**Kick-off: servo motor for the base axis of a 125 kg robot**

An operator of car-body plants runs its own robots and pays for every repair and every stopped line. It needs a permanent magnet AC servo motor, with a holding brake and a resolver, to turn axis 1 of robots that carry 125 kg. We plan 1,200 a year.

- **Output:** 4.4 kW, 21 Nm at 2,000 rpm, 100 Nm peak. The cabinet gives a 310 V DC link, 18.1 A continuous and 114 A peak.
- **Holding:** 40 Nm with the power off; 24 V releases it.
- **Shaft load:** the reducer's pinion pushes with 2,000 N across the shaft, 29 mm in front of the flange face. The bearings must last 12,000 hours at that load and full speed.
- **Mounting:** flange FF215 with four 14.5 mm holes, pilot 180 j6 and 4 mm high, shaft end 32 k6 x 58 with a 10 x 8 x 45 key and an M12 centre thread. Reducer oil wets this face.
- **Cables:** the robot's M40 power plug and M23 signal plug arrive above the motor, from the flange side.
- **Room:** 310 mm behind the flange, 215 mm wide, 165 mm above the shaft axis. Two people lift it, so 35 kg at most.
- **Surroundings:** weld dust and splashes, IP64, air up to 40 °C, no cooling supply.
- **Repair:** brake wear must be measurable without opening the motor. The resolver must be replaceable with the motor on the robot.
- **Cost:** 1,100 euros to build, with 120,000 euros for all tooling.

We are motor builders with our own winding and machine shops. Our press fits end at 0.1 mm of interference on diameter.

**Design reasoning**

**What the motor has to carry**

- Running: 21 Nm x 209 rad/s = 4.4 kW, continuous, without a fan.
- Pinion load: the bearing centres lie 24.5 and 242 mm behind the flange face. The front bearing takes 2,000 x 271 / 217.5 = 2,490 N, the rear one 490 N.
- Peak: 100 Nm through key, shaft, core, magnets, stator and flange.
- Hot case: I take the housing at 125 °C and the stator stack at 135 °C.

**1. The brake fills the waist behind the flange**

The motor's body is joined to the drive end shield by four M12 screws, in line with the flange holes so that a key reaches them through those holes. Each screw is 47 mm long with its head, so the shield needs a gap between flange and rear lip; it is 58 mm. The brake takes 48 mm of shaft and fits inside the shield, most of it in this waist.

The alternative is a brake behind the rear bearing, which is easier to replace. With the rest unmoved it makes the body 328 mm long instead of 280, over the 310 limit. I accept the harder brake change.

The bought 24 V permanent magnet brake, size 125, is rated to hold 48 Nm without current.

**2. A square, extruded body**

A round flange with the same 15 mm of metal beyond the 215 circle would be 245 mm wide. A 190 mm square with the holes on its diagonals fits the 215 mm width.

The housing is extruded aluminium 6063, sawn to 180 mm. Grey iron would add about 9 kg to a housing of 5 kg and pass the mass limit. A pressure die would take a large part of the tooling money for 1,200 pieces a year. The extrusion tool is cheaper, and the cooling grooves, corner hollows and wire channels come with the profile. Ten grooves on each side add about 36% to the outline that sheds heat.

**3. A stator that stays tight when hot**

Aluminium outgrows the steel stack. In the hot case a 160 mm bore gains 0.18 mm on it, so a plain fit would need more than that when cold. Our press fits end at 0.1 mm.

Instead the 159.9 mm stack is bonded with epoxy that sets at 150 °C, with the bore already opened 0.24 mm further than the stack has grown. On cooling the housing squeezes the joint, still by about 0.06 mm in the hot case. At 100 Nm the bond sees 1,250 N over 55,000 mm², or 0.02 MPa; a key also locates the stack.

**4. Magnets that suit the inverter**

The motor has six poles, 36 slots and 54 turns a phase. About 0.7 T over a pole of 45 x 110 mm gives 3.5 mWb. Torque per amp is then 3 x 3 x 54 x 0.966 x 3.5 mWb / √2 = 1.16 Nm/A, less 1% for the stepped magnets, so 21 Nm takes 18.3 A. At 2,000 rpm the magnets induce a peak of 197 V between lines, which leaves part of the 310 V link for the windings' own drop.

Ferrite magnets cost less, but at about 0.4 T against 1.08 T they would need some 49 A, or a stack 2.7 times as long. I choose samarium cobalt, which also resists demagnetising at 150 °C: 114 A puts 830 kA/m on a pole's edge, and this grade bears 1,100.

Four rings of magnets are stepped by 2.5° each, a quarter of the slot pitch, against cogging. Pins in the gaps set the steps. A glass band holds the magnets and leaves 0.7 mm to the stator.

**5. Shaft, bearings and brake gap**

The front bearing, a 6208, fixes the shaft; the rear one, a 6206, slides against a wave spring. Fixed at the rear, an 80 K rise would move the brake's 0.3 mm gap by about 0.2 mm. Fixed at the front it moves by less than 0.01 mm, since only 4.5 mm of aluminium lies between the bearing's shoulder and the brake's seat.

With 40 N of rotor weight the 6208 (about 30 kN) lasts (30 / 2.53)³ million turns, or 14,000 hours at 2,000 rpm. The rear bearing's equivalent load, spring included, is about 0.8 kN, and it lasts far longer. Both sit in steel sleeves, because an aluminium seat would open by about 0.08 mm round the front bearing when hot.

The shaft is 42CrMo4. At the 31.4 mm relief beside its output end, nominal bending is 58 Nm / 3,040 mm³ = 19 MPa and torsion 16 MPa. The output key bears 6,250 N on 35 x 3 mm, or 60 MPa.

**6. Oil, dust and wires**

A double-lip FKM seal faces the reducer. O-rings seal the retainer and the shield; rubber gaskets seal the cover and terminal box while the metal faces meet. Foam seals the lid.

The M40 and M23 receptacles face the flange. Phase leads and brake wires rise through one hole, signal wires through another. Brake wires run in one housing channel, resolver and thermistor wires in another, away from the phases. Three thermistors trip at 150 °C.

**Making the pieces**

- **Housing:** extruded, sawn, bored, broached and drilled.
- **Shield, rear carrier, cover, terminal box:** A356 in gravity dies, with draft, then machined at the joints. The shield needs a sand core, since its waist is 176 mm wide inside behind a 157 mm opening.
- **Laminations:** 314 a motor is 377,000 a year, which calls for a progressive die.
- **Slot papers:** aramid, cut and creased.
- **Shaft:** turned, keyways milled, seal track hardened, seats ground between centres.
- **Rotor core, sleeves, retainer, discs, spacers, cleats:** turned.
- **Lid, rating plate, lead guard:** laser cut; only the guard is bent.
- **Gaskets:** cut on steel-rule dies.
- **Bought:** bearings, seals, brake, resolver, magnets, connectors and fasteners.

**Assembly**

1. Bond the stack, line the slots, wind, wedge, lace and impregnate.
2. Lay the wires in their channels, heat the housing and bond the stator in.
3. Press core and discs on the shaft. Fit pins and unmagnetised magnets, band, balance and magnetise. Press on the rear bearing.
4. Fit sleeve, brake and lead guard in the shield, then the rotor.
5. Gauge and add the shim that sets the brake gap. Fit front bearing, circlip and retainer.
6. Slide this unit in on guide rods, with a mandrel on the shaft's tail. Plug the brake in 50 mm short of home.
7. Fit the rear carrier and resolver, trim the resolver, and close the cover.
8. Fit terminal box, connectors, lid and plate; test.

**Check against the brief**

- **21 Nm at 2,000 rpm:** missed by estimate, 18.3 A against 18.1 A, before friction and iron loss. The stack must grow, by a length that a field calculation with hot magnets sets; voltage under load and temperature are to be tested.
- **100 Nm peak:** to be calculated with saturation, then tested. 114 A would give 131 Nm if the iron did not saturate.
- **Holding 40 Nm:** 48 Nm by rating; to be tested with the motor hot, when the brake's magnet is weaker. Under 40 Nm it needs a stronger brake.
- **Bearing life 12,000 h:** 14,000 h of basic life, but not shown with grease thinned by heat; the ISO 281 modified life must be worked out. Grease life is to be tested. The bearings' own seals are nitrile in the standard 2RS type, which a housing at 125 °C is too hot for; FKM seals must still be specified. The fits leave the bearings little running clearance, about 0.004 mm by estimate, so it must be worked out hot, and C4 bearings taken if it closes.
- **Flange, shaft and plugs:** met: four 14.5 mm holes on 215, pilot 180 j6 x 4, end 32 k6 x 58, key 10 x 8 x 45, M12 thread, M40 and M23 facing the flange.
- **Reducer oil:** not shown. It can pass the retainer's O-ring along the front sleeve's outside; that joint must be sealed, then tested.
- **Room:** met. 280 of 310 mm behind the flange, 192 of 215 mm wide over the plate's pins, 148 of 165 mm above the axis over the lid screws.
- **35 kg:** estimated at 27 to 31 kg; to be weighed.
- **IP64 and 40 °C air:** to be tested, and with them the life of the rubber gaskets. These and the shield's O-ring are FKM, which costs more than nitrile; but nitrile stands only about 100 °C in the long run, and the housing reaches 125 °C.
- **Brake wear:** met. A plugged 10 mm port in the shield, over the 0.3 mm gap, admits a feeler gauge.
- **Resolver:** access is met. It comes out under the rear cover, within 295 of the 310 mm, and its keyway keeps the new one near its setting. The final trim, against the reducer's friction, is to be tested.
- **Cost:** not costed; parts and tooling must be priced against 1,100 and 120,000 euros. The extrusion, gravity dies and flat laser-cut pieces serve it.
- **Weak spots:** a shield at 125 °C takes up all 0.09 mm of the front sleeve's shrink fit, so it must also be bonded in, and its grip tested. Changing the brake or front bearing means taking the motor off the robot, and for the brake also drawing the rotor against its magnets, with rods and mandrel.

design.py (build123d, millimetres) builds the pieces and their assembly, and ends with product, the parts list, where each made piece names the folder of its shop programs. Its other words: bodies: what moves as one, the first standing still; joins: how the copies of a body hold; joints: a tree, each at 0 in the pose drawn; cables: drawn only; order: each copy with the way it comes from, and how far; show: about six seconds of the product at work; part_of: the larger machine; in_place: wound, tied or threaded where it sits; yearly: how many are made in a year; spec: the ratings, loads, sizes and flows of such a product; drives: what moves each axis. Part 1 of 3:

FILE: design.py
"""Permanent magnet AC servo motor for axis 1 of a robot that carries 125 kg: 4.4 kW, 21 Nm at 2000 rpm, with brake and resolver."""

from math import cos, radians, sin, sqrt, tan

from build123d import *


# Round pieces have their own z along the shaft, toward the drive end, and y up. A station is a distance from the flange face.

# Frame
FRAME = 190
CORNER_D = 245
AXIS_Z = FRAME / 2
DIAGONALS = (45, 135, 225, 315)
SHIELD_L = 84
HOUSING_L = 180
REAR = -SHIELD_L - HOUSING_L
SPIGOT_D, REAR_SPIGOT_D, SPIGOT_PLAY = 168, 162, 0.03  # H7/j6
SLIP = 0.03  # play of sliding seats
SHRINK = 0.05  # interference of steel on steel
WARM_SHRINK = 0.09  # of aluminium on the bearing sleeves and the shaft: still tight at 120 C
GLUE = 0.05  # glue lines
BREAK = 0.5  # lead-in chamfers
DRAFT, CAST_R = 3, 1.6
GASKET_T, GASKET_ROOM, GASKET_W = 1.5, 1.2, 3  # rubber in a rebate, squeezed 20%; the screws clamp metal on metal
FOAM_T, FOAM_ROOM = 2, 1.4  # foam under the thin lid, squeezed 30%
DOWEL_D, DOWEL_L, DOWEL_AT = 4, 12, (89.5, 24)
DOWEL_TIGHT, DOWEL_FREE = DOWEL_D - 0.02, DOWEL_D + 0.2  # reamed in the housing, drilled in shield and cover
CORD, CORD_GROOVE_W, CORD_GROOVE_H = 2, 2.6, 1.5  # O-rings and their grooves

# Metric threads: pitch, tap drill, clearance hole
THREADS = {2.5: (0.45, 2.05, 2.9), 3: (0.5, 2.5, 3.4), 4: (0.7, 3.3, 4.5), 5: (0.8, 4.2, 5.5), 6: (1, 5, 6.6), 12: (1.75, 10.2, 13.5)}
MOUTH = 0.3  # chamfer of tapped and reamed holes

# Drive end shield: flange FF215 to IEC 60072, pilot 180 j6
FLANGE_T = 15
FLANGE_PCD, FLANGE_HOLE = 215, 14.5
PILOT_D, PILOT_H = 180, 4
LIP_T = 11
WAIST_FLAT = 75
WAIST_R = (FRAME + WAIST_FLAT) / 2 / sqrt(2)
SPIGOT_L = 8
SPIGOT_GROOVE = -SHIELD_L - 1.4
RECESS_D, HUB_FACE = 168, -8.5
POCKET_R, POCKET_FLOOR, RIB_W = (56, 81), -31, 16
ROOM_D = 157
WAIST_WALL, WAIST_ROOM = 7, (-43.5, -75)  # cored behind the spigot
PORT_D, PORT_PITCH, PORT_PLUG_L = 10, 1, 8  # on the far side, for a feeler gauge in the brake's gap
WASHER_T = 2.5

# Housing
BAND_W = 59
GROOVES, GROOVE_W, GROOVE_PITCH = 5, 5, 7.5
GROOVE_H = 4.5
CORNER_GROOVE_W, CORNER_GROOVE_H, CORNER_GROOVE_AT = 3.6, 2.5, 4.6
RIB_EDGE = 0.5
VOID_R, VOID_TOP, VOID_WEB, VOID_EDGE = 86.5, 87.5, 24, 2.5
CHANNEL_W, CHANNEL_R = 10, 83.2  # the brake's wire way above, keyway below
SIGNAL_WAY_W, SIGNAL_WAY_ANGLE = 12, 100  # the wire way of resolver and thermistors
NECK_D = 158  # the stator's shoulder
FRONT_SEAT_L, REAR_SEAT_L = SPIGOT_L + 1, 5
POWER_HOLE, SIGNAL_HOLE = (-23, 6, 22), (-26, -12.5, 11)  # x and y from the middle of the box, diameter
TIE_TAP = (12, 26, 32)  # thread, its depth, drilled depth
REAR_TAP = (6, 14, 18)
BOX_TAP = (4, 9.5, 11.5)

# Stator: 36 slots, 6 poles, chain winding in star
STATOR_D, STATOR_BORE = 160, 100
STACK_D = STATOR_D - 2 * GLUE  # bonded into the housing
SHEET_T, SHEETS = 0.35, 314
STACK_L = SHEET_T * SHEETS
STACK_FRONT = -118
STACK_REAR = STACK_FRONT - STACK_L
SLOTS, POLES = 36, 6
SLOT_PITCH = 360 / SLOTS
SLOT_TOP, SLOT_BOTTOM, SLOT_R, SLOT_GAP, TOOTH_W = 51.5, 67, 1, 2.4, 4.4
STATOR_KEY, STATOR_KEYWAY = (10, 6, 100), (10.05, CHANNEL_R + 0.1)
PAPER_T, OVERHANG, RESIN = 0.3, 2, 0.02
LINER_TIP = SLOT_TOP + 0.2
WEDGE_TIP, WEDGE_R = SLOT_TOP + 4, 0.7  # its legs lie inside the liner's, and lap them by over 3
COIL_TOP, COIL_FLARE = SLOT_TOP + 0.7, WEDGE_TIP + 0.3  # the end turns flare, so that the wedges slide in under them
COIL_SPAN, COIL_SIDE = 5 * SLOT_PITCH, 7  # degrees
HEAD_R = (67.8, 76.5)
TIER_0, TIER_T, SEPARATOR_T = 3, 7, 0.5
HEAD_L = TIER_0 + 3 * TIER_T + 2 * SEPARATOR_T
SEPARATOR_D = (136, 154)
# Tier, angle of the first coil, and the way that it is wound; each next coil runs the other way round.
# V is wound against U and W, so the axes of the phases lie at 3 x 60 = 180, 3 x 80 - 180 = 60 and 3 x 100 = 300 electrical degrees.
PHASES = {"U": (0, 60, "clockwise"), "V": (1, 80, "anticlockwise"), "W": (2, 100, "clockwise")}
STAR, STAR_SLEEVE, STAR_AT = (5, 8), (6.4, 14), (61, 33)  # diameter and length; radius and angle
LACE_D, LACES = 0.8, 18
SENSOR_D, SENSOR_L, SENSOR_AT = 3, 5, (69, 102)  # a bead in the rear end turn of each phase; radius and angle

# Rotor: four rings of magnets, each stepped by a quarter of a slot pitch from the last
CORE_D, CORE_L, CORE_BORE = 91, 110, 42
CORE_HOLE_D, CORE_HOLE_PCD = 18.5, 67
MAGNET_D, MAGNET_ARC, MAGNET_RINGS = 98, 52, 4
RING_PITCH = CORE_L / MAGNET_RINGS
PIN_D, PIN_L, PIN_DEPTH = 6, 10, 7  # a pin in each gap sets the magnets' pitch and skew, each pole over a hole
CORE_KEY = (12, 8, 100)
BAND_T = 0.3
DISC_D, DISC_T, DISC_BORE = 99.4, 4, CORE_BORE + SHRINK - WARM_SHRINK  # 0.4 proud of the band: the rear disc pilots the rotor through the stack

# Bearings (bore, outside, width), seal and circlip
FRONT_BEARING, FRONT_BEARING_AT = (40, 80, 18), -33.5
REAR_BEARING, REAR_BEARING_AT = (30, 62, 16), -250
BEARING_FIT = 0.01  # k5
BEARING_FACE = FRONT_BEARING_AT + FRONT_BEARING[2]
ABUTMENT_D = 72
SEAL = (38, 52, 7)
CLIP_T, CLIP_GROOVE_D, CLIP_GROOVE_W = 1.75, 37.5, 1.85  # DIN 471, 40
SHIM = (40.1, 50, 0.5)  # DIN 988, chosen from 0.1 to 1: the one behind the bearing sets the brake's gap, the one before it fills the room to the circlip
FRONT_SLEEVE_D, FRONT_SLEEVE_L = 86, HUB_FACE - FRONT_BEARING_AT
RETAINER_D, RETAINER_PCD, RETAINER_TAP = 112, 98, (5, 12, 15)
RETAINER_FACE = -1.5  # with its screws and the seal, clear of a pinion on the shaft's shoulder
RETAINER_BACK = HUB_FACE + 0.3  # off the shield, so that the screws clamp the bearing's outer ring
RETAINER_GROOVE = HUB_FACE - 2
JACK_ANGLES = (0, 180)  # two of its own screws push the retainer off
SINK_D = 11.4
SPRING, SPRING_T, SPRING_WAVES = (51, 61, 2), 0.9, 3
SLEEVE_D, SLEEVE_L, SLEEVE_LIP, SLEEVE_BORE = 68, 21, 2, 54
SLEEVE_AT = REAR_BEARING_AT - SPRING[2] - SLEEVE_LIP

# Brake
BRAKE_AT = -38
BRAKE_D, BRAKE_L, BRAKE_GAP = 125, 30, 0.3  # the gap with the wave spring pushing the shaft forward, where it is least
BRAKE_FLANGE_D, BRAKE_FLANGE_T, BRAKE_PCD, BRAKE_TAP = 150, 6, 137, (6, 16, 19)
BRAKE_SEAT_L = 4
HUB_FRONT, HUB_REAR, HUB_BORE = -43, -86, 42
BRAKE_KEY, BRAKE_KEY_AT = (12, 8, 32), -65
SPACER_D = 50
GUARD_AT = BRAKE_AT - BRAKE_FLANGE_T
GUARD_T, GUARD_FOOT_R, GUARD_ARC, GUARD_RELIEF, GUARD_EDGE = 1.21, (63, 77), 106, 2, 3
GUARD_W, GUARD_L, GUARD_Y = 18, 38, BRAKE_D / 2 + 2  # the tongue between the leads and the armature

# Shaft: end 32 k6 x 58 to DIN 748, key to DIN 6885, centre hole to DIN 332 D M12
END_D, END_L, END_TAP = 32, 58, (12, 28, 37)
END_CENTRE = [(18.1, END_L), (13, END_L - 4.4), (13, END_L - 9.5)]
END_KEY, END_KEY_AT = (10, 8, 45), 29
KEYWAY_H, KEYWAY_R, KEY_FIT = 5, 0.38, 0.03  # P9
TRACK_END = -9.5
COLLAR_D, COLLAR_END = 48, STACK_FRONT + DISC_T
SEAT_END = STACK_FRONT - CORE_L - DISC_T
SHOULDER_D = 36
JOURNAL_END = REAR_BEARING_AT + 0.5
TAIL_D, TAIL_END, NUT_THREAD, NUT_PITCH, SHAFT_END = 12, -267, 10, 0.75, -275
TAIL_KEY, TAIL_KEY_AT, TAIL_KEYWAY_H = (3, 3, 10), -260, 1.8
TAB_W, TAB_FLOOR, TAB_END, TAB_T = 3, 3.4, -267.5, 1  # the slot of tab washer MB0, and the washer's thickness
RELIEF_W, RELIEF_H, THREAD_RELIEF_D = 2, 0.3, 8.8

# Rear carrier, resolver of size 15, and cover
CARRIER_D, CARRIER_T, CARRIER_RIM_D, CARRIER_SPIGOT = 164, 5, 150, 4
CARRIER_PCD, EAR_W = 180, 14
CARRIER_HUB_D, CARRIER_HUB_L = 80, SLEEVE_AT + SLEEVE_L - REAR
CARRIER_RIB_W, CARRIER_RIBS = 6, 6
WIRE_NOTCH_W, WIRE_NOTCH_AT, WIRE_SLEEVE = 6.35, (-11.3, 79), (4.6, 6.3, 6)
RESOLVER_D, RESOLVER_L, RESOLVER_RIM_D, RESOLVER_RIM_T, RESOLVER_GAP_D = 36.8, 16, 41, 2, 21
RESOLVER_AT = REAR - CARRIER_T
RESOLVER_ROTOR = (-253.5, -269.5)
SOLDER_BLOCK, SOLDER_BLOCK_R = (7, 4, 3.5), 15.5  # it turns past the cleats
CLEAT_D, CLEAT_T, CLEAT_FOOT_D, CLEAT_PCD, CLEAT_TAP = 12, 4, 7, 49, (3, 7, 9)
CLEAT_NIP = 0.1  # the foot is so much shorter than the resolver's rim is thick
CLEAT_ANGLES = (30, 150, 270)
COVER_T, COVER_EDGE, COVER_DRAFT = 16, 2.5, 1
COVER_WALL, COVER_ROOM_D, COVER_EAR_W = 3.5, 167, 17
COVER_PCD, COVER_SINK = 224, (11, 6.5)

# Inner plugs: width, height and length of the socket, places of its two pegs, the wall that they snap through
BRAKE_PLUG = dict(size=(9, 8, 16), pegs=((-6, 8), (6, 8)), wall=GUARD_T)
RESOLVER_PLUG = dict(size=(15, 6, 10), pegs=((-9, 5), (9, 5)), wall=CARRIER_T)
PEG_D, PEG_BARB, PEG_TIP, PEG_SLIT, PLUG_NOSE, PLUG_GRIP = 2.5, 0.3, 1.2, 1, 6, 6
PEG_W, PEG_EAR = 1.6, (1.5, 3.5)  # across the flats of a peg; thickness and length of the ear that it hangs from
BRAKE_PLUG_AT, RESOLVER_PLUG_AT = 14, 46  # along the guard's tongue; above the axis

# Terminal box: its own x, y and z are the motor's, from the middle of its foot
BOX_AT = -217
BOX_L, BOX_W, BOX_H, BOX_DRAFT, BOX_EDGE = 79, 96, 47.5, 1, 1
FOOT_H = 4
FOOT_L, FOOT_W, FOOT_LAND = 76, 58, 4
BOX_WALL, BOX_FRONT_WALL, BOX_FLOOR, BOX_POST_R = 4.5, 10, 7, 6.5
BOX_SCREWS, BOX_SPOT = (42, 42), (9, 0.5)
BOX_Z = FRAME
POWER_BUSH, SIGNAL_BUSH = (-21, 6, 17), (*SIGNAL_HOLE[:2], 10)  # x, y, hole
EARTH_AT, EARTH_HOLE_D, EARTH_H = (0, -21), 10, 12  # a pillar in the housing itself, through the floor of the box
LUG_T, LUG_L, EARTH_WASHER = 0.8, 12, (4.1, 7, 1.2)
LID_T, LID_SCREWS, LID_TAP = 2.66, (71, 88), (3, 9, 11.5)
SOCKET_H, SOCKET_GASKET_T, SOCKET_GAP = 25.5, 1, 0.8
SOCKET_TAP = (6, 7.5)  # blind in the front wall

# Receptacles M40 x 1.5 and M23 x 1: flange side and thickness, neck diameter and length, thread from and to, rear boss
POWER = dict(y=22, d=40, pitch=1.5, length=41, flange=(42, 4), neck=(36, 13.5), thread=(26.5, 38.5), boss=32, holes=33, screw=3)
SIGNAL = dict(y=-28, d=23, pitch=1, length=21, flange=(25, 2.5), neck=(21, 9.5), thread=(10, 20), boss=19, holes=20, screw=2.5)
BOSS_L, BARREL_L, INSERT_KEY = 6, 3, (2, 0.8)
POWER_PINS = {"U": (-6, -6), "V": (6, 6), "W": (-6, 6), "PE": (6, -6)}
BRAKE_PINS = ((0, 11), (-11, 0))
POWER_PIN_D, BRAKE_PIN_D, SIGNAL_PIN_D = 3.6, 2, 1

# Rating plate to DIN 825
PLATE_L, PLATE_H, PLATE_T, PLATE_R = 74, 37, 0.46, 2
PLATE_AT, PLATE_RIVETS, PLATE_HOLE = -138, (68, 31), 2.3
RIVET_D, RIVET_L, RIVET_HOLE_L = 2, 5, 6


def polar(r, angle):
    return r * cos(radians(angle)), r * sin(radians(angle))


def on_circle(pcd, angles=DIAGONALS):
    return [polar(pcd / 2, a) for a in angles]


def corners(length, width):
    return [(i * length / 2, j * width / 2) for i, j in ((1, 1), (-1, 1), (-1, -1), (1, -1))]


def drill_point(d):
    return d / 2 / tan(radians(59))


DOWELS = [(DOWEL_AT[0], -DOWEL_AT[1]), (-DOWEL_AT[0], DOWEL_AT[1])]  # the rear cover's
DOWEL_HOLE_L = DOWEL_L / 2 + 1
SIGNAL_PINS = on_circle(11.5, range(0, 360, 40)) + on_circle(4, (90, 210, 330))


def half_section(*points):
    """The half section of a round piece, from its corners as (diameter, z)."""
    with BuildSketch(Plane.XZ) as section:
        Polygon(*[(d / 2, z) for d, z in points], align=None)
    return section.sketch


def ring_section(bore, outside, z0, z1, edge=0.0):
    """The half section of a plain ring, its four edges chamfered."""
    with BuildSketch(Plane.XZ) as section:
        with Locations(((bore + outside) / 4, (z0 + z1) / 2)):
            Rectangle((outside - bore) / 2, abs(z1 - z0))
        if edge:
            chamfer(section.vertices(), edge)
    return section.sketch


def sector(r0, r1, angle):
    """A part of a ring, evenly about the x axis."""
    with BuildSketch() as face:
        Circle(r1)
        Circle(r0, mode=Mode.SUBTRACT)
        Polygon((0, 0), polar(2 * r1, -angle / 2), polar(2 * r1, angle / 2), align=None, mode=Mode.INTERSECT)
    return face.sketch


def tapped_hole(size, thread, depth):
    """A blind tapped hole from z = 0 downward, with its chamfer and the drill's point."""
    core = THREADS[size][1]
    with BuildPart() as hole:
        revolve(half_section((0, 0), (size + 2 * MOUTH, 0), (size, -MOUTH), (size, -thread), (core, -thread), (core, -depth), (0, -depth - drill_point(core))))
    return hole.part


def drilled_hole(d, depth):
    """A blind hole from z = 0 downward, with its chamfer and the drill's point."""
    with BuildPart() as hole:
        revolve(half_section((0, 0), (d + 2 * MOUTH, 0), (d, -MOUTH), (d, -depth), (0, -depth - drill_point(d))))
    return hole.part


def plain_hole(d, depth):
    """A blind hole from z = 0 downward, with the drill's point."""
    with BuildPart() as hole:
        revolve(half_section((0, 0), (d, 0), (d, -depth), (0, -depth - drill_point(d))))
    return hole.part


def dowel_seat():
    """Reamed, and drilled on beyond the reamer."""
    core = drilled_hole(DOWEL_D - 0.2, DOWEL_HOLE_L + 1)
    with BuildPart() as hole:
        add(core)
        revolve(half_section((0, 0), (DOWEL_D + 2 * MOUTH, 0), (DOWEL_TIGHT, -MOUTH), (DOWEL_TIGHT, -DOWEL_HOLE_L), (0, -DOWEL_HOLE_L)))
    return hole.part


def from_behind(points, z):
    """Places for holes that are drilled from the rear."""
    return [Location((x, y, z), (180, 0, 0)) for x, y in points]


def radial(r, angle, z):
    """A place whose own z points away from the axis."""
    return Location(Plane((*polar(r, angle), z), (0, 0, 1), (*polar(1, angle), 0)))


def frame_outline():
    with BuildSketch() as outline:
        Rectangle(FRAME, FRAME)
        Circle(CORNER_D / 2, mode=Mode.INTERSECT)
    return outline.sketch


def eared_disc(d, ear_w, edge):
    """A disc with four round ears at the carrier's screws."""
    with BuildSketch() as disc:
        Circle(d / 2)
        for angle in DIAGONALS[:2]:
            SlotCenterToCenter(CARRIER_PCD, ear_w, rotation=angle)
        fillet([v for v in disc.vertices() if abs(Vector(v).length - d / 2) < 0.01], edge)
    return disc.sketch


# ---------------------------------------------------------------- housing


def housing_void():
    """One of the eight hollows beside the corner webs."""
    web = VOID_WEB / sqrt(2)
    with BuildSketch() as void:
        Polygon((0, web), (VOID_TOP - web, VOID_TOP), (0, VOID_TOP), align=None)
        Circle(VOID_R, mode=Mode.SUBTRACT)
        with Locations((BAND_W / 2 - VOID_EDGE, 0)):
            Rectangle(FRAME, 2 * FRAME, align=(Align.MIN, Align.CENTER), mode=Mode.INTERSECT)
        fillet(void.vertices().sort_by(Axis.X)[2:], VOID_EDGE)
        fillet(void.vertices().sort_by(Axis.X)[:2], VOID_EDGE - 0.5)
    return void.sketch


def housing_section(bore):
    """The extruded profile."""
    outline, void = frame_outline(), housing_void()
    voids = [void, void.mirror(Plane.YZ)]
    across = [side * ((BAND_W + GROOVE_W) / 2 + k * GROOVE_PITCH) for side in (1, -1) for k in range(GROOVES)]
    with BuildSketch() as section:
        add(outline)
        with PolarLocations(FRAME / 2, 4), Locations(*[(0, y) for y in across]):
            SlotOverall(2 * GROOVE_H, GROOVE_W, mode=Mode.SUBTRACT)
        with PolarLocations(CORNER_D / 2, 4, 45), Locations((0, CORNER_GROOVE_AT), (0, -CORNER_GROOVE_AT)):
            SlotOverall(2 * CORNER_GROOVE_H, CORNER_GROOVE_W, mode=Mode.SUBTRACT)
        fillet([v for v in section.vertices() if max(abs(v.X), abs(v.Y)) > FRAME / 2 - 0.01 or Vector(v).length > CORNER_D / 2 - 0.01], RIB_EDGE)
        with PolarLocations(0, 4):
            add(voids, mode=Mode.SUBTRACT)
        Circle(bore / 2, mode=Mode.SUBTRACT)
        for width, angle in ((CHANNEL_W, 90), (SIGNAL_WAY_W, SIGNAL_WAY_ANGLE)):
            RectangleRounded(CHANNEL_R, width, RIB_EDGE, angle, align=(Align.MIN, Align.CENTER), mode=Mode.SUBTRACT)
    return section.sketch


STATOR_SHOULDER = STACK_REAR + SHIELD_L
HOUSING_FRONT_BORE = [(SPIGOT_D + 1, 0), (SPIGOT_D, -1), (SPIGOT_D, -FRONT_SEAT_L), (STATOR_D + 1, -FRONT_SEAT_L), (STATOR_D, -FRONT_SEAT_L - 1.5), (STATOR_D, STATOR_SHOULDER), (NECK_D, STATOR_SHOULDER)]
HOUSING_REAR_BORE = [(REAR_SPIGOT_D + 2 * BREAK, -HOUSING_L), (REAR_SPIGOT_D, BREAK - HOUSING_L), (REAR_SPIGOT_D, REAR_SEAT_L - HOUSING_L), (NECK_D, REAR_SEAT_L - HOUSING_L)]
HOUSING_LEAD_HOLES = [((y, FRAME / 2, BOX_AT + SHIELD_L + x), d) for x, y, d in (POWER_HOLE, SIGNAL_HOLE)]
HOUSING_BOX_SCREWS = [(y, FRAME / 2, BOX_AT + SHIELD_L + x) for x, y in [*corners(*BOX_SCREWS), EARTH_AT]]
HOUSING_RIVETS = [(-FRAME / 2, y, PLATE_AT + SHIELD_L + x) for x, y in corners(*PLATE_RIVETS)]


def make_housing():
    section = housing_section(NECK_D)
    tie, rear, box, dowel = tapped_hole(*TIE_TAP), tapped_hole(*REAR_TAP), tapped_hole(*BOX_TAP), dowel_seat()
    rivet = plain_hole(RIVET_D, RIVET_HOLE_L)
    with BuildPart() as housing:
        extrude(section, -HOUSING_L, dir=(0, 0, 1))
        revolve(half_section((0, 0), *HOUSING_FRONT_BORE, *HOUSING_REAR_BORE[::-1], (0, -HOUSING_L)), mode=Mode.SUBTRACT)
        Box(*STATOR_KEYWAY, HOUSING_L, align=(Align.CENTER, Align.MAX, Align.MAX), mode=Mode.SUBTRACT)
        with Locations(*on_circle(FLANGE_PCD)):
            add(tie, mode=Mode.SUBTRACT)
        with Locations(*from_behind(on_circle(CARRIER_PCD) + on_circle(COVER_PCD), -HOUSING_L)):
            add(rear, mode=Mode.SUBTRACT)
        with Locations(Location(DOWEL_AT), *from_behind(DOWELS, -HOUSING_L)):
            add(dowel, mode=Mode.SUBTRACT)
        with Locations(*[Location(p, (-90, 0, 0)) for p in HOUSING_BOX_SCREWS]):
            add(box, mode=Mode.SUBTRACT)
        for place, d in HOUSING_LEAD_HOLES:
            with Locations(Location(place, (-90, 0, 0))):
                CounterSinkHole(d / 2, d / 2 + MOUTH, FRAME / 4, 90)
        with Locations(*[Location(p, (0, -90, 0)) for p in HOUSING_RIVETS]):
            add(rivet, mode=Mode.SUBTRACT)
    return housing.part


# ---------------------------------------------------------------- drive end


def corner_recess(stock=0.0):
    """The room for screw, washer and spanner at one corner, across the x axis: a flat seat of 27 round each hole. With stock, as the slide of the die leaves it."""
    lip, flange, out = LIP_T - SHIELD_L + stock, -FLANGE_T - stock, CORNER_D / 2 + 5
    lean = (out - WAIST_R) * tan(radians(1)) if stock else 0
    with BuildSketch(Plane.XZ) as section:
        Polygon((WAIST_R, lip), (out, lip - lean), (out, flange + lean), (WAIST_R, flange), align=None)
        if stock:
            fillet(section.vertices().group_by(Axis.X)[0], 2.5)
    with BuildPart() as recess:
        extrude(section.sketch, FRAME / 2, both=True)
    return recess.part


def shield_pocket(above=0.0):
    """One of the four cored pockets between the ribs of the front wall."""
    ring = sector(*POCKET_R, 90)
    with BuildSketch(Plane.XY.offset(HUB_FACE)) as mouth:
        add(ring)
        for angle in DIAGONALS[:2]:
            Rectangle(FRAME, RIB_W, rotation=angle, mode=Mode.SUBTRACT)
        fillet(mouth.vertices(), 6)
    with BuildPart() as pocket:
        extrude(mouth.sketch, POCKET_FLOOR - HUB_FACE, taper=DRAFT)
        fillet(pocket.edges().group_by(Axis.Z)[0], 3)
        if above:
            extrude(mouth.sketch, above, taper=-DRAFT)
    return pocket.part


def waist_room():
    """The sand core's belly, which follows the octagon of the waist; the wall thickens toward the risers."""
    with BuildPart() as room:
        with BuildSketch(Plane.XY.offset(WAIST_ROOM[1])) as octagon:
            Rectangle(FRAME - 2 * WAIST_WALL, FRAME - 2 * WAIST_WALL)
            Rectangle(2 * (WAIST_R - WAIST_WALL), 2 * (WAIST_R - WAIST_WALL), rotation=45, mode=Mode.INTERSECT)
            fillet(octagon.vertices(), 7)
        extrude(amount=WAIST_ROOM[0] - WAIST_ROOM[1], taper=DRAFT)
        fillet(room.edges().filter_by(Plane.XY), 4)
    return room.part


SPIGOT_END = -SHIELD_L - SPIGOT_L
SHIELD_PILOT = [(PILOT_D - 2 * BREAK, PILOT_H), (PILOT_D, PILOT_H - BREAK), (PILOT_D, 0)]
SHIELD_SPIGOT = [(SPIGOT_D - SPIGOT_PLAY - 0.8, SPIGOT_END), (SPIGOT_D - SPIGOT_PLAY, SPIGOT_END + 0.8), (SPIGOT_D - SPIGOT_PLAY, -SHIELD_L)]
SHIELD_FRONT_BORE = [(RECESS_D + 2 * BREAK, PILOT_H), (RECESS_D, PILOT_H - BREAK), (RECESS_D, HUB_FACE), (FRONT_SLEEVE_D + 1, HUB_FACE), (FRONT_SLEEVE_D, HUB_FACE - 1),
                     (FRONT_SLEEVE_D, FRONT_BEARING_AT), (ABUTMENT_D, FRONT_BEARING_AT)]
SHIELD_REAR_BORE = [(ROOM_D + 3, SPIGOT_END), (ROOM_D, SPIGOT_END + 1.5), (ROOM_D, BRAKE_AT - BRAKE_SEAT_L), (BRAKE_FLANGE_D + 2 * BREAK, BRAKE_AT - BRAKE_SEAT_L),
                    (BRAKE_FLANGE_D, BRAKE_AT - BRAKE_SEAT_L + BREAK), (BRAKE_FLANGE_D, BRAKE_AT), (ABUTMENT_D, BRAKE_AT)]
RETAINER_ANGLES = DIAGONALS
PORT_AT = BRAKE_AT - BRAKE_L


def make_drive_end_shield():
    outline, recess, pocket, room = frame_outline(), corner_recess(), shield_pocket(), waist_room()
    retainer, brake, dowel = tapped_hole(*RETAINER_TAP), tapped_hole(*BRAKE_TAP), drilled_hole(DOWEL_FREE, DOWEL_HOLE_L)
    with BuildPart() as shield:
        extrude(outline, -SHIELD_L)
        with PolarLocations(0, 4, 45):
            add(recess, mode=Mode.SUBTRACT)
        revolve(half_section((0, PILOT_H), *SHIELD_PILOT, (0, 0)))
        revolve(half_section((0, SPIGOT_END), *SHIELD_SPIGOT, (0, -SHIELD_L)))
        revolve(ring_section(SPIGOT_D - 2 * CORD_GROOVE_H, SPIGOT_D + 1, SPIGOT_GROOVE, SPIGOT_GROOVE - CORD_GROOVE_W), mode=Mode.SUBTRACT)
        revolve(half_section((0, PILOT_H), *SHIELD_FRONT_BORE, *SHIELD_REAR_BORE[::-1], (0, SPIGOT_END)), mode=Mode.SUBTRACT)
        with PolarLocations(0, 4):
            add(pocket, mode=Mode.SUBTRACT)
        add(room, mode=Mode.SUBTRACT)
        with PolarLocations(FLANGE_PCD / 2, 4, 45):
            CounterSinkHole(FLANGE_HOLE / 2, FLANGE_HOLE / 2 + BREAK, FLANGE_T + 2, 90)
        with Locations(*from_behind(on_circle(FLANGE_PCD), -FLANGE_T)):
            Cone(FLANGE_HOLE / 2, FLANGE_HOLE / 2 + BREAK, BREAK, align=(Align.CENTER, Align.CENTER, Align.MAX), mode=Mode.SUBTRACT)
        with Locations(radial(FRAME / 2, 0, PORT_AT)):
            CounterSinkHole(PORT_D / 2, PORT_D / 2 + MOUTH, 2 * WAIST_WALL, 90)
        with Locations(*from_behind(on_circle(FLANGE_PCD), -SHIELD_L)):
            Hole(THREADS[TIE_TAP[0]][2] / 2, LIP_T + 2)
        with Locations(*[(x, y, HUB_FACE) for x, y in on_circle(RETAINER_PCD, RETAINER_ANGLES)]):
            add(retainer, mode=Mode.SUBTRACT)
        with Locations(*from_behind(on_circle(BRAKE_PCD), BRAKE_AT)):
            add(brake, mode=Mode.SUBTRACT)
        with Locations(*from_behind([DOWEL_AT], -SHIELD_L)):
            add(dowel, mode=Mode.SUBTRACT)
    return shield.part


FRONT_SLEEVE = (FRONT_BEARING[1] + 0.06, FRONT_SLEEVE_D + WARM_SHRINK, FRONT_SLEEVE_L, BREAK)  # the bore closes by 0.065 when it is shrunk in, to K6


def make_front_sleeve():
    """The steel seat of the locating bearing."""
    return make_ring(*FRONT_SLEEVE)


RETAINER_SPIGOT_D = FRONT_BEARING[1] - SLIP
SEAL_AT = RETAINER_FACE - SEAL[2]
RETAINER_OUTSIDE = [(RETAINER_SPIGOT_D - 1, BEARING_FACE), (RETAINER_SPIGOT_D, BEARING_FACE + 1), (RETAINER_SPIGOT_D, RETAINER_BACK), (RETAINER_D - 2 * MOUTH, RETAINER_BACK),
                    (RETAINER_D, RETAINER_BACK + MOUTH), (RETAINER_D, RETAINER_FACE - BREAK), (RETAINER_D - 2 * BREAK, RETAINER_FACE)]
RETAINER_SEAL_BORE = [(SEAL[1] + 1, RETAINER_FACE), (SEAL[1], RETAINER_FACE - 1), (SEAL[1], SEAL_AT), (44, SEAL_AT)]
RETAINER_REAR_BORE = [(ABUTMENT_D - 2, BEARING_FACE), (ABUTMENT_D - 2, SEAL_AT - 3), (44, SEAL_AT - 3)]


def make_bearing_retainer():
    screw = RETAINER_TAP[0]
    with BuildPart() as retainer:
        revolve(half_section(*RETAINER_OUTSIDE, *RETAINER_SEAL_BORE, *RETAINER_REAR_BORE[::-1]))
        revolve(ring_section(FRONT_BEARING[1] - 2 * CORD_GROOVE_H, FRONT_BEARING[1] + 1, RETAINER_GROOVE, RETAINER_GROOVE - CORD_GROOVE_W), mode=Mode.SUBTRACT)
        with Locations((0, 0, RETAINER_FACE)):
            with Locations(*on_circle(RETAINER_PCD, RETAINER_ANGLES)):
                CounterSinkHole(THREADS[screw][2] / 2, SINK_D / 2, counter_sink_angle=90)
            with Locations(*on_circle(RETAINER_PCD, JACK_ANGLES)):
                CounterSinkHole(screw / 2, screw / 2 + MOUTH, counter_sink_angle=90)
    return retainer.part


GUARD_BEND = GUARD_Y + 2 * GUARD_T  # where the tongue leaves the foot; the inner radius is one thickness
GUARD_PEGS = [(x, BRAKE_PLUG_AT + z) for x, z in BRAKE_PLUG["pegs"]]


def guard_foot():
    """An arc under the two upper brake screws, relieved beside the tongue."""
    arc = sector(*GUARD_FOOT_R, GUARD_ARC)
    with BuildSketch() as foot:
        add(arc, rotation=90)
        fillet(foot.vertices(), GUARD_EDGE)
        Rectangle(GUARD_W + 2 * GUARD_RELIEF, 2 * GUARD_BEND, mode=Mode.SUBTRACT)
        with Locations(*[(side * (GUARD_W + GUARD_RELIEF) / 2, GUARD_BEND) for side in (1, -1)]):
            Circle(GUARD_RELIEF / 2, mode=Mode.SUBTRACT)
        with Locations(*on_circle(BRAKE_PCD, DIAGONALS[:2])):
            Circle(THREADS[BRAKE_TAP[0]][2] / 2, mode=Mode.SUBTRACT)
    return foot.sketch


def make_lead_guard():
    """Its tongue reaches back over the armature, and carries the brake's socket; z points to the rear."""
    foot = guard_foot()
    with BuildPart() as guard:
        extrude(foot, GUARD_T)
        with BuildSketch(Plane.YZ):
            with Locations((GUARD_BEND, 2 * GUARD_T)):
                Circle(2 * GUARD_T)
                Circle(GUARD_T, mode=Mode.SUBTRACT)
                Rectangle(2 * GUARD_T, 2 * GUARD_T, align=Align.MAX, mode=Mode.INTERSECT)
            with Locations((GUARD_Y, 2 * GUARD_T)):
                Rectangle(GUARD_T, GUARD_L - 2 * GUARD_T, align=Align.MIN)
        extrude(amount=GUARD_W / 2, both=True)
        fillet(guard.edges().filter_by(Axis.Y).group_by(Axis.Z)[-1], GUARD_EDGE)
        with Locations(*[Location((x, GUARD_Y + GUARD_T, z), (-90, 0, 0)) for x, z in GUARD_PEGS]):
            Hole(PEG_D / 2, GUARD_T)
    return guard.part


# ---------------------------------------------------------------- stator


def slot_half_width(r, inset=0.0):
    """The teeth are parallel, so a slot widens outward."""
    half = radians(SLOT_PITCH / 2)
    return r * tan(half) - (TOOTH_W / 2 + inset) / cos(half)


def slot_shape(top, inset=0.0):
    """A slot along x, its flanks and bottom moved in by inset."""
    flank = [(r, slot_half_width(r, inset)) for r in (top, SLOT_BOTTOM - inset)]
    with BuildSketch() as slot:
        Polygon(*[(x, -y) for x, y in flank], *flank[::-1], align=None)
        fillet(slot.vertices().group_by(Axis.X)[-1], SLOT_R - inset)
    return slot.sketch


NOTCH_R = CHANNEL_R - STATOR_KEY[1]


def make_lamination():
    slot = slot_shape(SLOT_TOP)
    with BuildPart() as sheet:
        with BuildSketch():
            Circle(STACK_D / 2)
            Circle(STATOR_BORE / 2, mode=Mode.SUBTRACT)
            with PolarLocations(0, SLOTS, SLOT_PITCH / 2):
                add(slot, mode=Mode.SUBTRACT)
            with PolarLocations(SLOT_TOP, SLOTS, SLOT_PITCH / 2):
                Rectangle(4, SLOT_GAP, mode=Mode.SUBTRACT)
            with Locations((0, -CHANNEL_R)):
                Rectangle(STATOR_KEYWAY[0], 2 * STATOR_KEY[1], mode=Mode.SUBTRACT)
        extrude(amount=SHEET_T)
    return sheet.part


def tier_start(tier):
    return TIER_0 + tier * (TIER_T + SEPARATOR_T)


# Folded strips as (radius of the back, radius of the tips, distance from the teeth, outer radius of the creases); the play that lets them slide in fills with resin
LINER = (SLOT_BOTTOM - GLUE, LINER_TIP, GLUE, SLOT_R - GLUE)
WEDGE = (SLOT_TOP + GLUE, WEDGE_TIP, GLUE + PAPER_T + RESIN, WEDGE_R)
WEDGE_L = STACK_L + 2 * OVERHANG


def liner_length(phase):
    """A liner runs on to its own tier, and so parts its coil from the end turns that it passes."""
    return WEDGE_L + 2 * (tier_start(PHASES[phase][0]) - TIER_0)


def strip_outline(back, tips, inset, crease):
    """One face of a folded strip, closed across its tips."""
    flank = [(r, slot_half_width(r, inset)) for r in sorted((back, tips))]
    with BuildSketch() as outline:
        Polygon(*[(x, -y) for x, y in flank], *flank[::-1], align=None)
        fillet([v for v in outline.vertices() if abs(v.X - back) < 0.001], crease)
    return outline.sketch


def make_folded_strip(back, tips, inset, crease, length):
    """Paper creased to a U, in a slot along x; z = 0 is its middle."""
    step = PAPER_T if tips > back else -PAPER_T
    outside, inside = strip_outline(back, tips, inset, crease), strip_outline(back + step, tips + step, inset + PAPER_T, crease - PAPER_T)
    with BuildPart() as strip:
        with BuildSketch():
            add(outside)
            add(inside, mode=Mode.SUBTRACT)
        extrude(amount=length / 2, both=True)
    return strip.part


def make_slot_liner_u():
    return make_folded_strip(*LINER, liner_length("U"))


def make_slot_liner_v():
    return make_folded_strip(*LINER, liner_length("V"))


def make_slot_liner_w():
    return make_folded_strip(*LINER, liner_length("W"))


def make_slot_wedge():
    return make_folded_strip(*WEDGE, WEDGE_L)


def make_phase_separator():
    with BuildPart() as ring:
        with BuildSketch():
            Circle(SEPARATOR_D[1] / 2)
            Circle(SEPARATOR_D[0] / 2, mode=Mode.SUBTRACT)
        extrude(amount=SEPARATOR_T)
    return ring.part


def end_turn():
    """A coil's end: out of its slot, round behind four other slots, and in again."""
    whole, window = sector(COIL_FLARE, HEAD_R[1], COIL_SPAN + COIL_SIDE), sector(COIL_FLARE - 1, HEAD_R[0], COIL_SPAN - COIL_SIDE)
    with BuildPart() as turn:
        with BuildSketch() as face:
            add(whole)
            add(window, mode=Mode.SUBTRACT)
            for r, radius in ((HEAD_R[1], 7), (HEAD_R[0], 1.7), (COIL_FLARE, 2.6)):
                fillet([v for v in face.vertices() if abs(Vector(v).length - r) < 0.01], radius)
        extrude(amount=TIER_T / 2, both=True)
        fillet(turn.edges().filter_by(Plane.XY), 2.2)
    return turn.part


def make_winding(phase):  # the wires of a coil are drawn as one bundle
    """Six coils of nine turns in one length, each turn four wires of 1.06; z = 0 is the middle of the stack."""
    tier, first, _ = PHASES[phase]
    reach = STACK_L / 2 + tier_start(tier) + TIER_T / 2
    turn, side = end_turn(), slot_shape(WEDGE_TIP + 0.1, GLUE + PAPER_T + RESIN) + slot_shape(COIL_TOP, GLUE + 2 * (PAPER_T + RESIN))
    with BuildPart() as coil:
        with BuildSketch():
            with PolarLocations(0, 2, -COIL_SPAN / 2, 2 * COIL_SPAN):
                add(side)
        extrude(amount=reach, both=True)
        with Locations((0, 0, reach), (0, 0, -reach)):
            add(turn)
    with BuildPart() as winding:
        with PolarLocations(0, POLES, first):
            add(coil.part)
        for k in range(POLES - 1):  # the wire runs on from coil to coil
            angle = first + (k + 0.5) * 360 / POLES
            with Locations(Plane((*polar((COIL_FLARE + HEAD_R[0]) / 2, angle), -reach), z_dir=(*polar(1, angle + 90), 0))):
                Cylinder(1.4, 7)
        with Locations(radial(*SENSOR_AT, -reach)):  # the wires part round the thermistor
            Cylinder(SENSOR_D / 2 + RESIN, 2 * SENSOR_L, align=(Align.CENTER, Align.CENTER, Align.MIN), mode=Mode.SUBTRACT)
    return winding.part


def slots_of(phase):
    sides = [PHASES[phase][1] + k * 360 / POLES + way * COIL_SPAN / 2 for k in range(POLES) for way in (1, -1)]
    return [int(angle // SLOT_PITCH) % SLOTS for angle in sides]


def make_lacing():
    """One cord round the three tiers, with a hitch at every second tooth; z = 0 is the end of the stack."""
    inner, outer = HEAD_R[0] - LACE_D / 2 - 0.3, SEPARATOR_D[1] / 2 + LACE_D / 2
    low, high = TIER_0 - LACE_D / 2, HEAD_L + LACE_D / 2
    with BuildPart() as hitch:
        with BuildSketch(Plane.XZ) as loop:
            with Locations(((inner + outer) / 2, (low + high) / 2)):
                RectangleRounded(outer - inner + LACE_D, high - low + LACE_D, 2 + LACE_D)
                RectangleRounded(outer - inner - LACE_D, high - low - LACE_D, 2, mode=Mode.SUBTRACT)
        extrude(amount=LACE_D, both=True)
    with BuildPart() as lacing:
        with PolarLocations(0, LACES, SLOT_PITCH):
            add(hitch.part)
        revolve(ring_section(2 * outer - LACE_D / 2, 2 * outer + LACE_D / 2, tier_start(1) - LACE_D, tier_start(1) + LACE_D))
    return lacing.part


def make_rod(d, length):
    with BuildPart() as rod:
        Cylinder(d / 2, length, align=(Align.CENTER, Align.CENTER, Align.MIN))
        chamfer(rod.edges().filter_by(GeomType.CIRCLE), d / 10)
    return rod.part


def make_key(w, h, length):
    """DIN 6885 form A, lying along z on y = 0."""
    with BuildPart() as key:
        with BuildSketch(Plane.ZX):
            SlotOverall(length, w)
        extrude(amount=h)
        chamfer(key.edges().filter_by(Plane.ZX), min(0.4, w / 15))
    return key.part


# ---------------------------------------------------------------- rotor

FRONT_JOURNAL_D = FRONT_BEARING[0] + BEARING_FIT
REAR_JOURNAL_D = REAR_BEARING[0] + BEARING_FIT
REAR_BEARING_FACE = REAR_BEARING_AT + REAR_BEARING[2]
CLIP_AT = BEARING_FACE + SHIM[2] + CLIP_T - CLIP_GROOVE_W
CORE_KEY_AT = STACK_FRONT - CORE_L / 2
# Seats as (diameter, free end, shoulder, lead-in chamfer), from each end of the shaft up to the collar
SHAFT_FRONT = [(END_D + BEARING_FIT, END_L, 0, 1), (SEAL[0], 0, TRACK_END, 1), (FRONT_JOURNAL_D, TRACK_END, HUB_FRONT, 1), (HUB_BORE - SLIP, HUB_FRONT, HUB_REAR, 1)]
SHAFT_REAR = [(NUT_THREAD, SHAFT_END, TAIL_END, 0.6), (TAIL_D - SLIP, TAIL_END, JOURNAL_END, BREAK), (REAR_JOURNAL_D, JOURNAL_END, REAR_BEARING_FACE, BREAK),
              (SHOULDER_D, REAR_BEARING_FACE, SEAT_END, MOUTH), (CORE_BORE + SHRINK, SEAT_END, COLLAR_END, BREAK)]
# Grooves as (root diameter, from, to): the circlip's, the thread's relief, and the grinding reliefs at the shoulders
SHAFT_FRONT_GROOVES = [(END_D - 2 * RELIEF_H, 0, RELIEF_W), (CLIP_GROOVE_D, CLIP_AT, CLIP_AT + CLIP_GROOVE_W), (HUB_BORE - 2 * RELIEF_H, HUB_REAR, HUB_REAR + RELIEF_W)]
SHAFT_REAR_GROOVES = [(THREAD_RELIEF_D, TAIL_END - RELIEF_W, TAIL_END), (TAIL_D - 2 * RELIEF_H, JOURNAL_END - RELIEF_W, JOURNAL_END),
                      (REAR_BEARING[0] - 2 * RELIEF_H, REAR_BEARING_FACE - RELIEF_W, REAR_BEARING_FACE), (CORE_BORE - 2 * RELIEF_H, COLLAR_END - RELIEF_W, COLLAR_END)]
# Keyways as (width, length, middle, height of the floor). All lie in one line, which clocks the resolver to the magnets.
SHAFT_KEYWAYS = [(key[0] - KEY_FIT, key[2], at, d / 2 - KEYWAY_H) for key, at, d in ((END_KEY, END_KEY_AT, END_D), (BRAKE_KEY, BRAKE_KEY_AT, HUB_BORE), (CORE_KEY, CORE_KEY_AT, CORE_BORE))]
TAIL_KEYWAYS = [(TAIL_KEY[0] - KEY_FIT, TAIL_KEY[2], TAIL_KEY_AT, TAIL_D / 2 - TAIL_KEYWAY_H), (TAB_W, TAB_END - SHAFT_END + TAB_W, (TAB_END + SHAFT_END - TAB_W) / 2, TAB_FLOOR)]
CENTRE_D = 4.25  # 60 degree centre hole in the tail


def stepped(seats):
    """The corners of a row of seats, from the free end on; a step no higher than its chamfer is a plain cone."""
    points = []
    for d, start, end, edge in seats:
        if not points or d - 2 * edge > points[-1][0] + BREAK:
            points.append((d - 2 * edge, start))
        points += [(d, start + (edge if end > start else -edge)), (d, end)]
    return points


def make_shaft():
    centre = tapped_hole(*END_TAP)
    with BuildPart() as shaft:
        revolve(half_section((0, END_L), *stepped(SHAFT_FRONT), (COLLAR_D, HUB_REAR), (COLLAR_D, COLLAR_END), *stepped(SHAFT_REAR)[::-1],
                             (CENTRE_D, SHAFT_END), (0, SHAFT_END + CENTRE_D / 2 / tan(radians(30)))))
        for root, z0, z1 in SHAFT_FRONT_GROOVES + SHAFT_REAR_GROOVES:
            revolve(ring_section(root, COLLAR_D, z0, z1), mode=Mode.SUBTRACT)
        for keyway in SHAFT_KEYWAYS + TAIL_KEYWAYS:
            w, length, at, floor = keyway
            with BuildSketch(Plane.ZX.offset(floor)):
                with Locations((at, 0)):
                    SlotOverall(length, w)
            extrude(amount=KEYWAY_H + 1, mode=Mode.SUBTRACT)
            if keyway in SHAFT_KEYWAYS:
                fillet(shaft.faces(Select.LAST).filter_by(Axis.Y)[0].edges(), KEYWAY_R)
        with Locations((0, 0, END_L)):
            add(centre, mode=Mode.SUBTRACT)
        revolve(half_section((0, END_L), *END_CENTRE, (0, END_CENTRE[-1][1])), mode=Mode.SUBTRACT)
    return shaft.part


def make_ring(bore, outside, length, edge):
    with BuildPart() as ring:
        revolve(ring_section(bore, outside, 0, length, edge))
    return ring.part


# The magnets as (angle, station of the ring's middle), and the pins between them
MAGNET_PLACES = [(p * 360 / POLES + (k - (MAGNET_RINGS - 1) / 2) * SLOT_PITCH / MAGNET_RINGS, STACK_FRONT - (k + 0.5) * RING_PITCH) for k in range(MAGNET_RINGS) for p in range(POLES)]
PIN_PLACES = [(angle + 180 / POLES, x) for angle, x in MAGNET_PLACES]
CORE_AT = STACK_FRONT - CORE_L
CORE_KEYWAY = (CORE_KEY[0] + SLIP, CORE_BORE / 2 + 3.3)


def make_rotor_core():
    pin = plain_hole(PIN_D, PIN_DEPTH)
    with BuildPart() as core:
        revolve(ring_section(CORE_BORE, CORE_D, 0, CORE_L, BREAK))
        with PolarLocations(CORE_HOLE_PCD / 2, POLES):
            Hole(CORE_HOLE_D / 2)
        Box(*CORE_KEYWAY, CORE_L, align=(Align.CENTER, Align.MIN, Align.MIN), mode=Mode.SUBTRACT)
        with Locations(*[radial(CORE_D / 2, angle, x - CORE_AT) for angle, x in PIN_PLACES]):
            add(pin, mode=Mode.SUBTRACT)
    return core.part


def make_balance_disc():
    return make_ring(DISC_BORE, DISC_D, DISC_T, BREAK)


BRAKE_SPACER = (SHIM[0], SPACER_D, FRONT_BEARING_AT - SHIM[2] - HUB_FRONT)
RESOLVER_SPACER = (TAIL_D, SHOULDER_D, REAR_BEARING_AT - RESOLVER_ROTOR[0])


def make_brake_spacer():
    return make_ring(*BRAKE_SPACER, MOUTH)


def make_resolver_spacer():
    return make_ring(*RESOLVER_SPACER, MOUTH)


def make_magnet():
    with BuildPart() as magnet:
        extrude(sector(CORE_D / 2 + GLUE, MAGNET_D / 2, MAGNET_ARC), RING_PITCH / 2 - GLUE, both=True)
    return magnet.part


# ---------------------------------------------------------------- rear end

SLEEVE_SEAT = SLEEVE_AT - REAR
CARRIER_SPIGOT_PROFILE = [(REAR_SPIGOT_D - SPIGOT_PLAY - 2 * BREAK, CARRIER_SPIGOT), (REAR_SPIGOT_D - SPIGOT_PLAY, CARRIER_SPIGOT - BREAK), (REAR_SPIGOT_D - SPIGOT_PLAY, 0)]
CARRIER_BORE = [(SLEEVE_D + 1, CARRIER_HUB_L), (SLEEVE_D, CARRIER_HUB_L - 1), (SLEEVE_D, SLEEVE_SEAT), (RESOLVER_D, SLEEVE_SEAT), (RESOLVER_D, BREAK - CARRIER_T), (RESOLVER_D + 2 * BREAK, -CARRIER_T)]
CARRIER_PEGS = [(WIRE_NOTCH_AT[0] + x, RESOLVER_PLUG_AT + z) for x, z in RESOLVER_PLUG["pegs"]]


def carrier_pocket():
    """One of the shallow fields between the carrier's ribs, cut from z = 0 up."""
    field = sector(CARRIER_HUB_D / 2 + 5, CARRIER_RIM_D / 2 - 1, 360 / CARRIER_RIBS)
    with BuildSketch() as floor:
        add(field)
        for side in (1, -1):
            Rectangle(FRAME, CARRIER_RIB_W, rotation=side * 180 / CARRIER_RIBS, mode=Mode.SUBTRACT)
        fillet(floor.vertices(), 5)
    with BuildPart() as pocket:
        extrude(floor.sketch, CARRIER_SPIGOT + 3, taper=-DRAFT)
        fillet(pocket.edges().group_by(Axis.Z)[0], 2)
    return pocket.part

def carrier_body(stock=0.0):
    """Plate, rim, ribs and hub; with stock, as cast. z = 0 is the face of the ears that lies on the housing."""
    plate, pocket = eared_disc(CARRIER_D, EAR_W, 4), carrier_pocket()
    foot = CARRIER_HUB_D + 2 * (CARRIER_HUB_L - CARRIER_SPIGOT) * tan(radians(2))
    rim = [(CARRIER_D, 0), (CARRIER_D - 0.4, CARRIER_SPIGOT)] if stock else CARRIER_SPIGOT_PROFILE[::-1]
    with BuildPart() as carrier:
        extrude(plate, -CARRIER_T - stock, taper=2)
        if stock:
            extrude(plate, stock, taper=-2)
        revolve(half_section((0, 0), *rim, (foot + 4, CARRIER_SPIGOT), (foot, CARRIER_SPIGOT + 2), (CARRIER_HUB_D, CARRIER_HUB_L + stock), (0, CARRIER_HUB_L + stock)))
        with PolarLocations(0, CARRIER_RIBS, 90):
            add(pocket, mode=Mode.SUBTRACT)
    return carrier.part


def make_rear_carrier():
    body, cleat = carrier_body(), tapped_hole(*CLEAT_TAP)
    with BuildPart() as carrier:
        add(body)
        revolve(half_section((0, CARRIER_HUB_L), *CARRIER_BORE, (0, -CARRIER_T)), mode=Mode.SUBTRACT)
        with Locations(*on_circle(CARRIER_PCD)):
            Hole(THREADS[REAR_TAP[0]][2] / 2)
        with Locations(*from_behind(CARRIER_PEGS, -CARRIER_T)):
            CounterSinkHole(PEG_D / 2, PEG_D / 2 + MOUTH, counter_sink_angle=90)
        with BuildSketch(Plane.XY.offset(-CARRIER_T)):
            with Locations((WIRE_NOTCH_AT[0], WIRE_NOTCH_AT[1] + WIRE_NOTCH_W / 2)):
                SlotCenterToCenter(WIRE_NOTCH_W, WIRE_NOTCH_W, rotation=90)
        extrude(amount=CARRIER_T + CARRIER_SPIGOT, mode=Mode.SUBTRACT)
        with Locations(*from_behind(on_circle(CLEAT_PCD, CLEAT_ANGLES), -CARRIER_T)):
            add(cleat, mode=Mode.SUBTRACT)
    return carrier.part


SLEEVE_SEAT_D = REAR_BEARING[1] + 0.06  # closes by 0.035 when it is pressed in, and the bearing still slides
SLEEVE_OUTSIDE = [(SLEEVE_D + WARM_SHRINK - 2 * MOUTH, SLEEVE_L), (SLEEVE_D + WARM_SHRINK, SLEEVE_L - MOUTH), (SLEEVE_D + WARM_SHRINK, 1), (SLEEVE_D + WARM_SHRINK - 1, 0)]
SLEEVE_INSIDE = [(SLEEVE_SEAT_D + 2 * BREAK, SLEEVE_L), (SLEEVE_SEAT_D, SLEEVE_L - BREAK), (SLEEVE_SEAT_D, SLEEVE_LIP), (SLEEVE_BORE, SLEEVE_LIP), (SLEEVE_BORE, 0)]


def make_bearing_sleeve():
    with BuildPart() as sleeve:
        revolve(half_section(*SLEEVE_OUTSIDE, *SLEEVE_INSIDE[::-1]))
    return sleeve.part


CLEAT_OUTSIDE = [(CLEAT_FOOT_D, CLEAT_NIP), (CLEAT_FOOT_D, RESOLVER_RIM_T), (CLEAT_D, RESOLVER_RIM_T), (CLEAT_D, CLEAT_T)]


def make_resolver_cleat():
    bore = THREADS[CLEAT_TAP[0]][2]
    with BuildPart() as cleat:
        revolve(half_section((bore, CLEAT_NIP), *CLEAT_OUTSIDE, (bore, CLEAT_T)))
    return cleat.part


def cover_room(wider=0.0):
    """The outline of the cover's hollow; wider, of the gasket round it, which runs inside the housing's hollows."""
    return eared_disc(COVER_ROOM_D + 2 * wider, COVER_EAR_W + 2 * wider, 4 - wider)


def cover_body(stock=0.0):
    """The cover as cast: z = 0 is its joint face, which takes the stock."""
    outline, room = frame_outline(), cover_room()
    with BuildPart() as hollow:
        extrude(room, COVER_WALL - COVER_T, taper=DRAFT)
        fillet(hollow.edges().group_by(Axis.Z)[0], 2)
        if stock:
            extrude(room, stock, taper=-DRAFT)
    with BuildPart() as cover:
        extrude(outline, -COVER_T, taper=COVER_DRAFT)
        fillet(cover.edges().group_by(Axis.Z)[0], COVER_EDGE)
        if stock:
            extrude(outline, stock, taper=-COVER_DRAFT)
        add(hollow.part, mode=Mode.SUBTRACT)
    return cover.part


def make_rear_cover():
    body, rebate, dowel = cover_body(), cover_room(GASKET_W), drilled_hole(DOWEL_FREE, DOWEL_HOLE_L)
    with BuildPart() as cover:
        add(body)
        extrude(rebate, -GASKET_ROOM, mode=Mode.SUBTRACT)
        with Locations(*from_behind(on_circle(COVER_PCD), -COVER_T)):
            CounterBoreHole(THREADS[REAR_TAP[0]][2] / 2, COVER_SINK[0] / 2, COVER_SINK[1])
        with Locations(*DOWELS):
            add(dowel, mode=Mode.SUBTRACT)
    return cover.part


def make_gasket(outside, inside, thickness):
    """A closed band, at its free thickness."""
    with BuildPart() as gasket:
        with BuildSketch():
            add(outside)
            add(inside, mode=Mode.SUBTRACT)
        extrude(amount=thickness)
    return gasket.part


def make_cover_gasket():
    return make_gasket(cover_room(GASKET_W), cover_room(), GASKET_T)


# ---------------------------------------------------------------- terminal box


def box_mouth(wider=0.0):
    """The opening of the box, with posts for the rear lid screws; wider, the outline of the gasket round it."""
    with BuildSketch() as mouth:
        with Locations(((BOX_WALL - BOX_FRONT_WALL) / 2, 0)):
            Rectangle(BOX_L - BOX_WALL - BOX_FRONT_WALL, BOX_W - 2 * BOX_WALL)
        with Locations(*corners(*LID_SCREWS)[1:3]):
            Circle(BOX_POST_R, mode=Mode.SUBTRACT)
        fillet(mouth.vertices(), 3)
        if wider:
            offset(amount=wider)
    return mouth.sketch


def box_foot(narrower=0.0):
    """The outline of the foot; narrower, of the pad that stands on the housing inside the gasket."""
    with BuildSketch() as foot:
        RectangleRounded(FOOT_L - 2 * narrower, FOOT_W - 2 * narrower, 5 - narrower)
    return foot.sketch


def box_body(stock=0.0):
    """The box as cast; rim, foot and front take the stock."""
    mouth, foot, height = box_mouth(), box_foot(), BOX_H - FOOT_H
    with BuildPart() as room:
        extrude(Plane.XY.offset(BOX_H) * mouth, BOX_FLOOR - BOX_H, taper=BOX_DRAFT + 0.5)
        fillet(room.edges().group_by(Axis.Z)[0], CAST_R)
        if stock:
            extrude(Plane.XY.offset(BOX_H) * mouth, stock, taper=-DRAFT)
    with BuildPart() as box:
        with BuildSketch(Plane.XY.offset(BOX_H + stock)):
            with Locations((1, 0)):
                RectangleRounded(BOX_L + 2, BOX_W, BOX_EDGE)
        extrude(amount=-height - stock, taper=BOX_DRAFT)
        if not stock:
            split(bisect_by=Plane.YZ.offset(BOX_L / 2), keep=Keep.BOTTOM)
        extrude(Plane.XY.offset(FOOT_H) * foot, -FOOT_H - stock, taper=DRAFT)
        add(room.part, mode=Mode.SUBTRACT)
    return box.part


BOX_FRONT = Plane.YZ.offset(BOX_L / 2)


def socket_screws(socket):
    return [(socket["y"] + y, SOCKET_H + z) for y, z in corners(socket["holes"], socket["holes"])]


def make_terminal_box():
    body, lid, rebate, band = box_body(), tapped_hole(*LID_TAP), box_mouth(GASKET_W), box_foot() - box_foot(FOOT_LAND)
    taps = {socket["screw"]: tapped_hole(socket["screw"], *SOCKET_TAP) for socket in (POWER, SIGNAL)}
    with BuildPart() as box:
        add(body)
        extrude(Plane.XY.offset(BOX_H) * rebate, -FOAM_ROOM, mode=Mode.SUBTRACT)
        extrude(band, GASKET_ROOM, mode=Mode.SUBTRACT)
        with Locations(*[(x, y, BOX_H) for x, y in corners(*LID_SCREWS)]):
            add(lid, mode=Mode.SUBTRACT)
        with Locations(*[(x, y, BOX_FLOOR) for x, y in corners(*BOX_SCREWS)]):
            CounterBoreHole(THREADS[BOX_TAP[0]][2] / 2, BOX_SPOT[0] / 2, BOX_SPOT[1], BOX_FLOOR + 1)
        for x, y, d in (POWER_BUSH, SIGNAL_BUSH, (*EARTH_AT, EARTH_HOLE_D)):
            with Locations((x, y, 0)):
                Hole(d / 2, BOX_FLOOR + 1)
        for socket in (POWER, SIGNAL):
            with Locations(BOX_FRONT * Location((socket["y"], SOCKET_H))):
                CounterSinkHole(socket["boss"] / 2, socket["boss"] / 2 + MOUTH, BOX_FRONT_WALL + 2, 90)
            with Locations(*[BOX_FRONT * Location(p) for p in socket_screws(socket)]):
                add(taps[socket["screw"]], mode=Mode.SUBTRACT)
    return box.part


def make_lid():
    with BuildPart() as lid:
        with BuildSketch():
            RectangleRounded(BOX_L, BOX_W, BOX_EDGE)
            with Locations(*corners(*LID_SCREWS)):
                Circle(THREADS[LID_TAP[0]][2] / 2, mode=Mode.SUBTRACT)
        extrude(amount=LID_T)
    return lid.part


def make_lid_gasket():
    return make_gasket(box_mouth(GASKET_W), box_mouth(), FOAM_T)


def make_box_gasket():
    return make_gasket(box_foot(), box_foot(FOOT_LAND), GASKET_T)


def make_rating_plate():
    with BuildPart() as plate:
        with BuildSketch():
            RectangleRounded(PLATE_L, PLATE_H, PLATE_R)
            with Locations(*corners(*PLATE_RIVETS)):
                Circle(PLATE_HOLE / 2, mode=Mode.SUBTRACT)
        extrude(amount=PLATE_T)
    return plate.part


# ---------------------------------------------------------------- bought parts

HEADS = {2.5: (4.5, 2), 3: (5.5, 2.5), 4: (7, 3), 5: (8.5, 4), 6: (10, 5), 12: (18, 10)}  # ISO 4762: head, key


def shank(d, length):
    tip = min(0.12 * d, 0.6)
    return [(d, tip - length), (d - 2 * tip, -length), (0, -length)]


def make_cap_screw(d, length):
    head, key = HEADS[d]
    with BuildPart() as screw:
        revolve(half_section((0, d), (0.89 * head, d), (head, 0.9 * d), (head, 0), (d, 0), *shank(d, length)))
        with BuildSketch(Plane.XY.offset(d)):
            RegularPolygon(key / 2, 6, major_radius=False)
        extrude(amount=-0.55 * d, mode=Mode.SUBTRACT)
    return screw.part
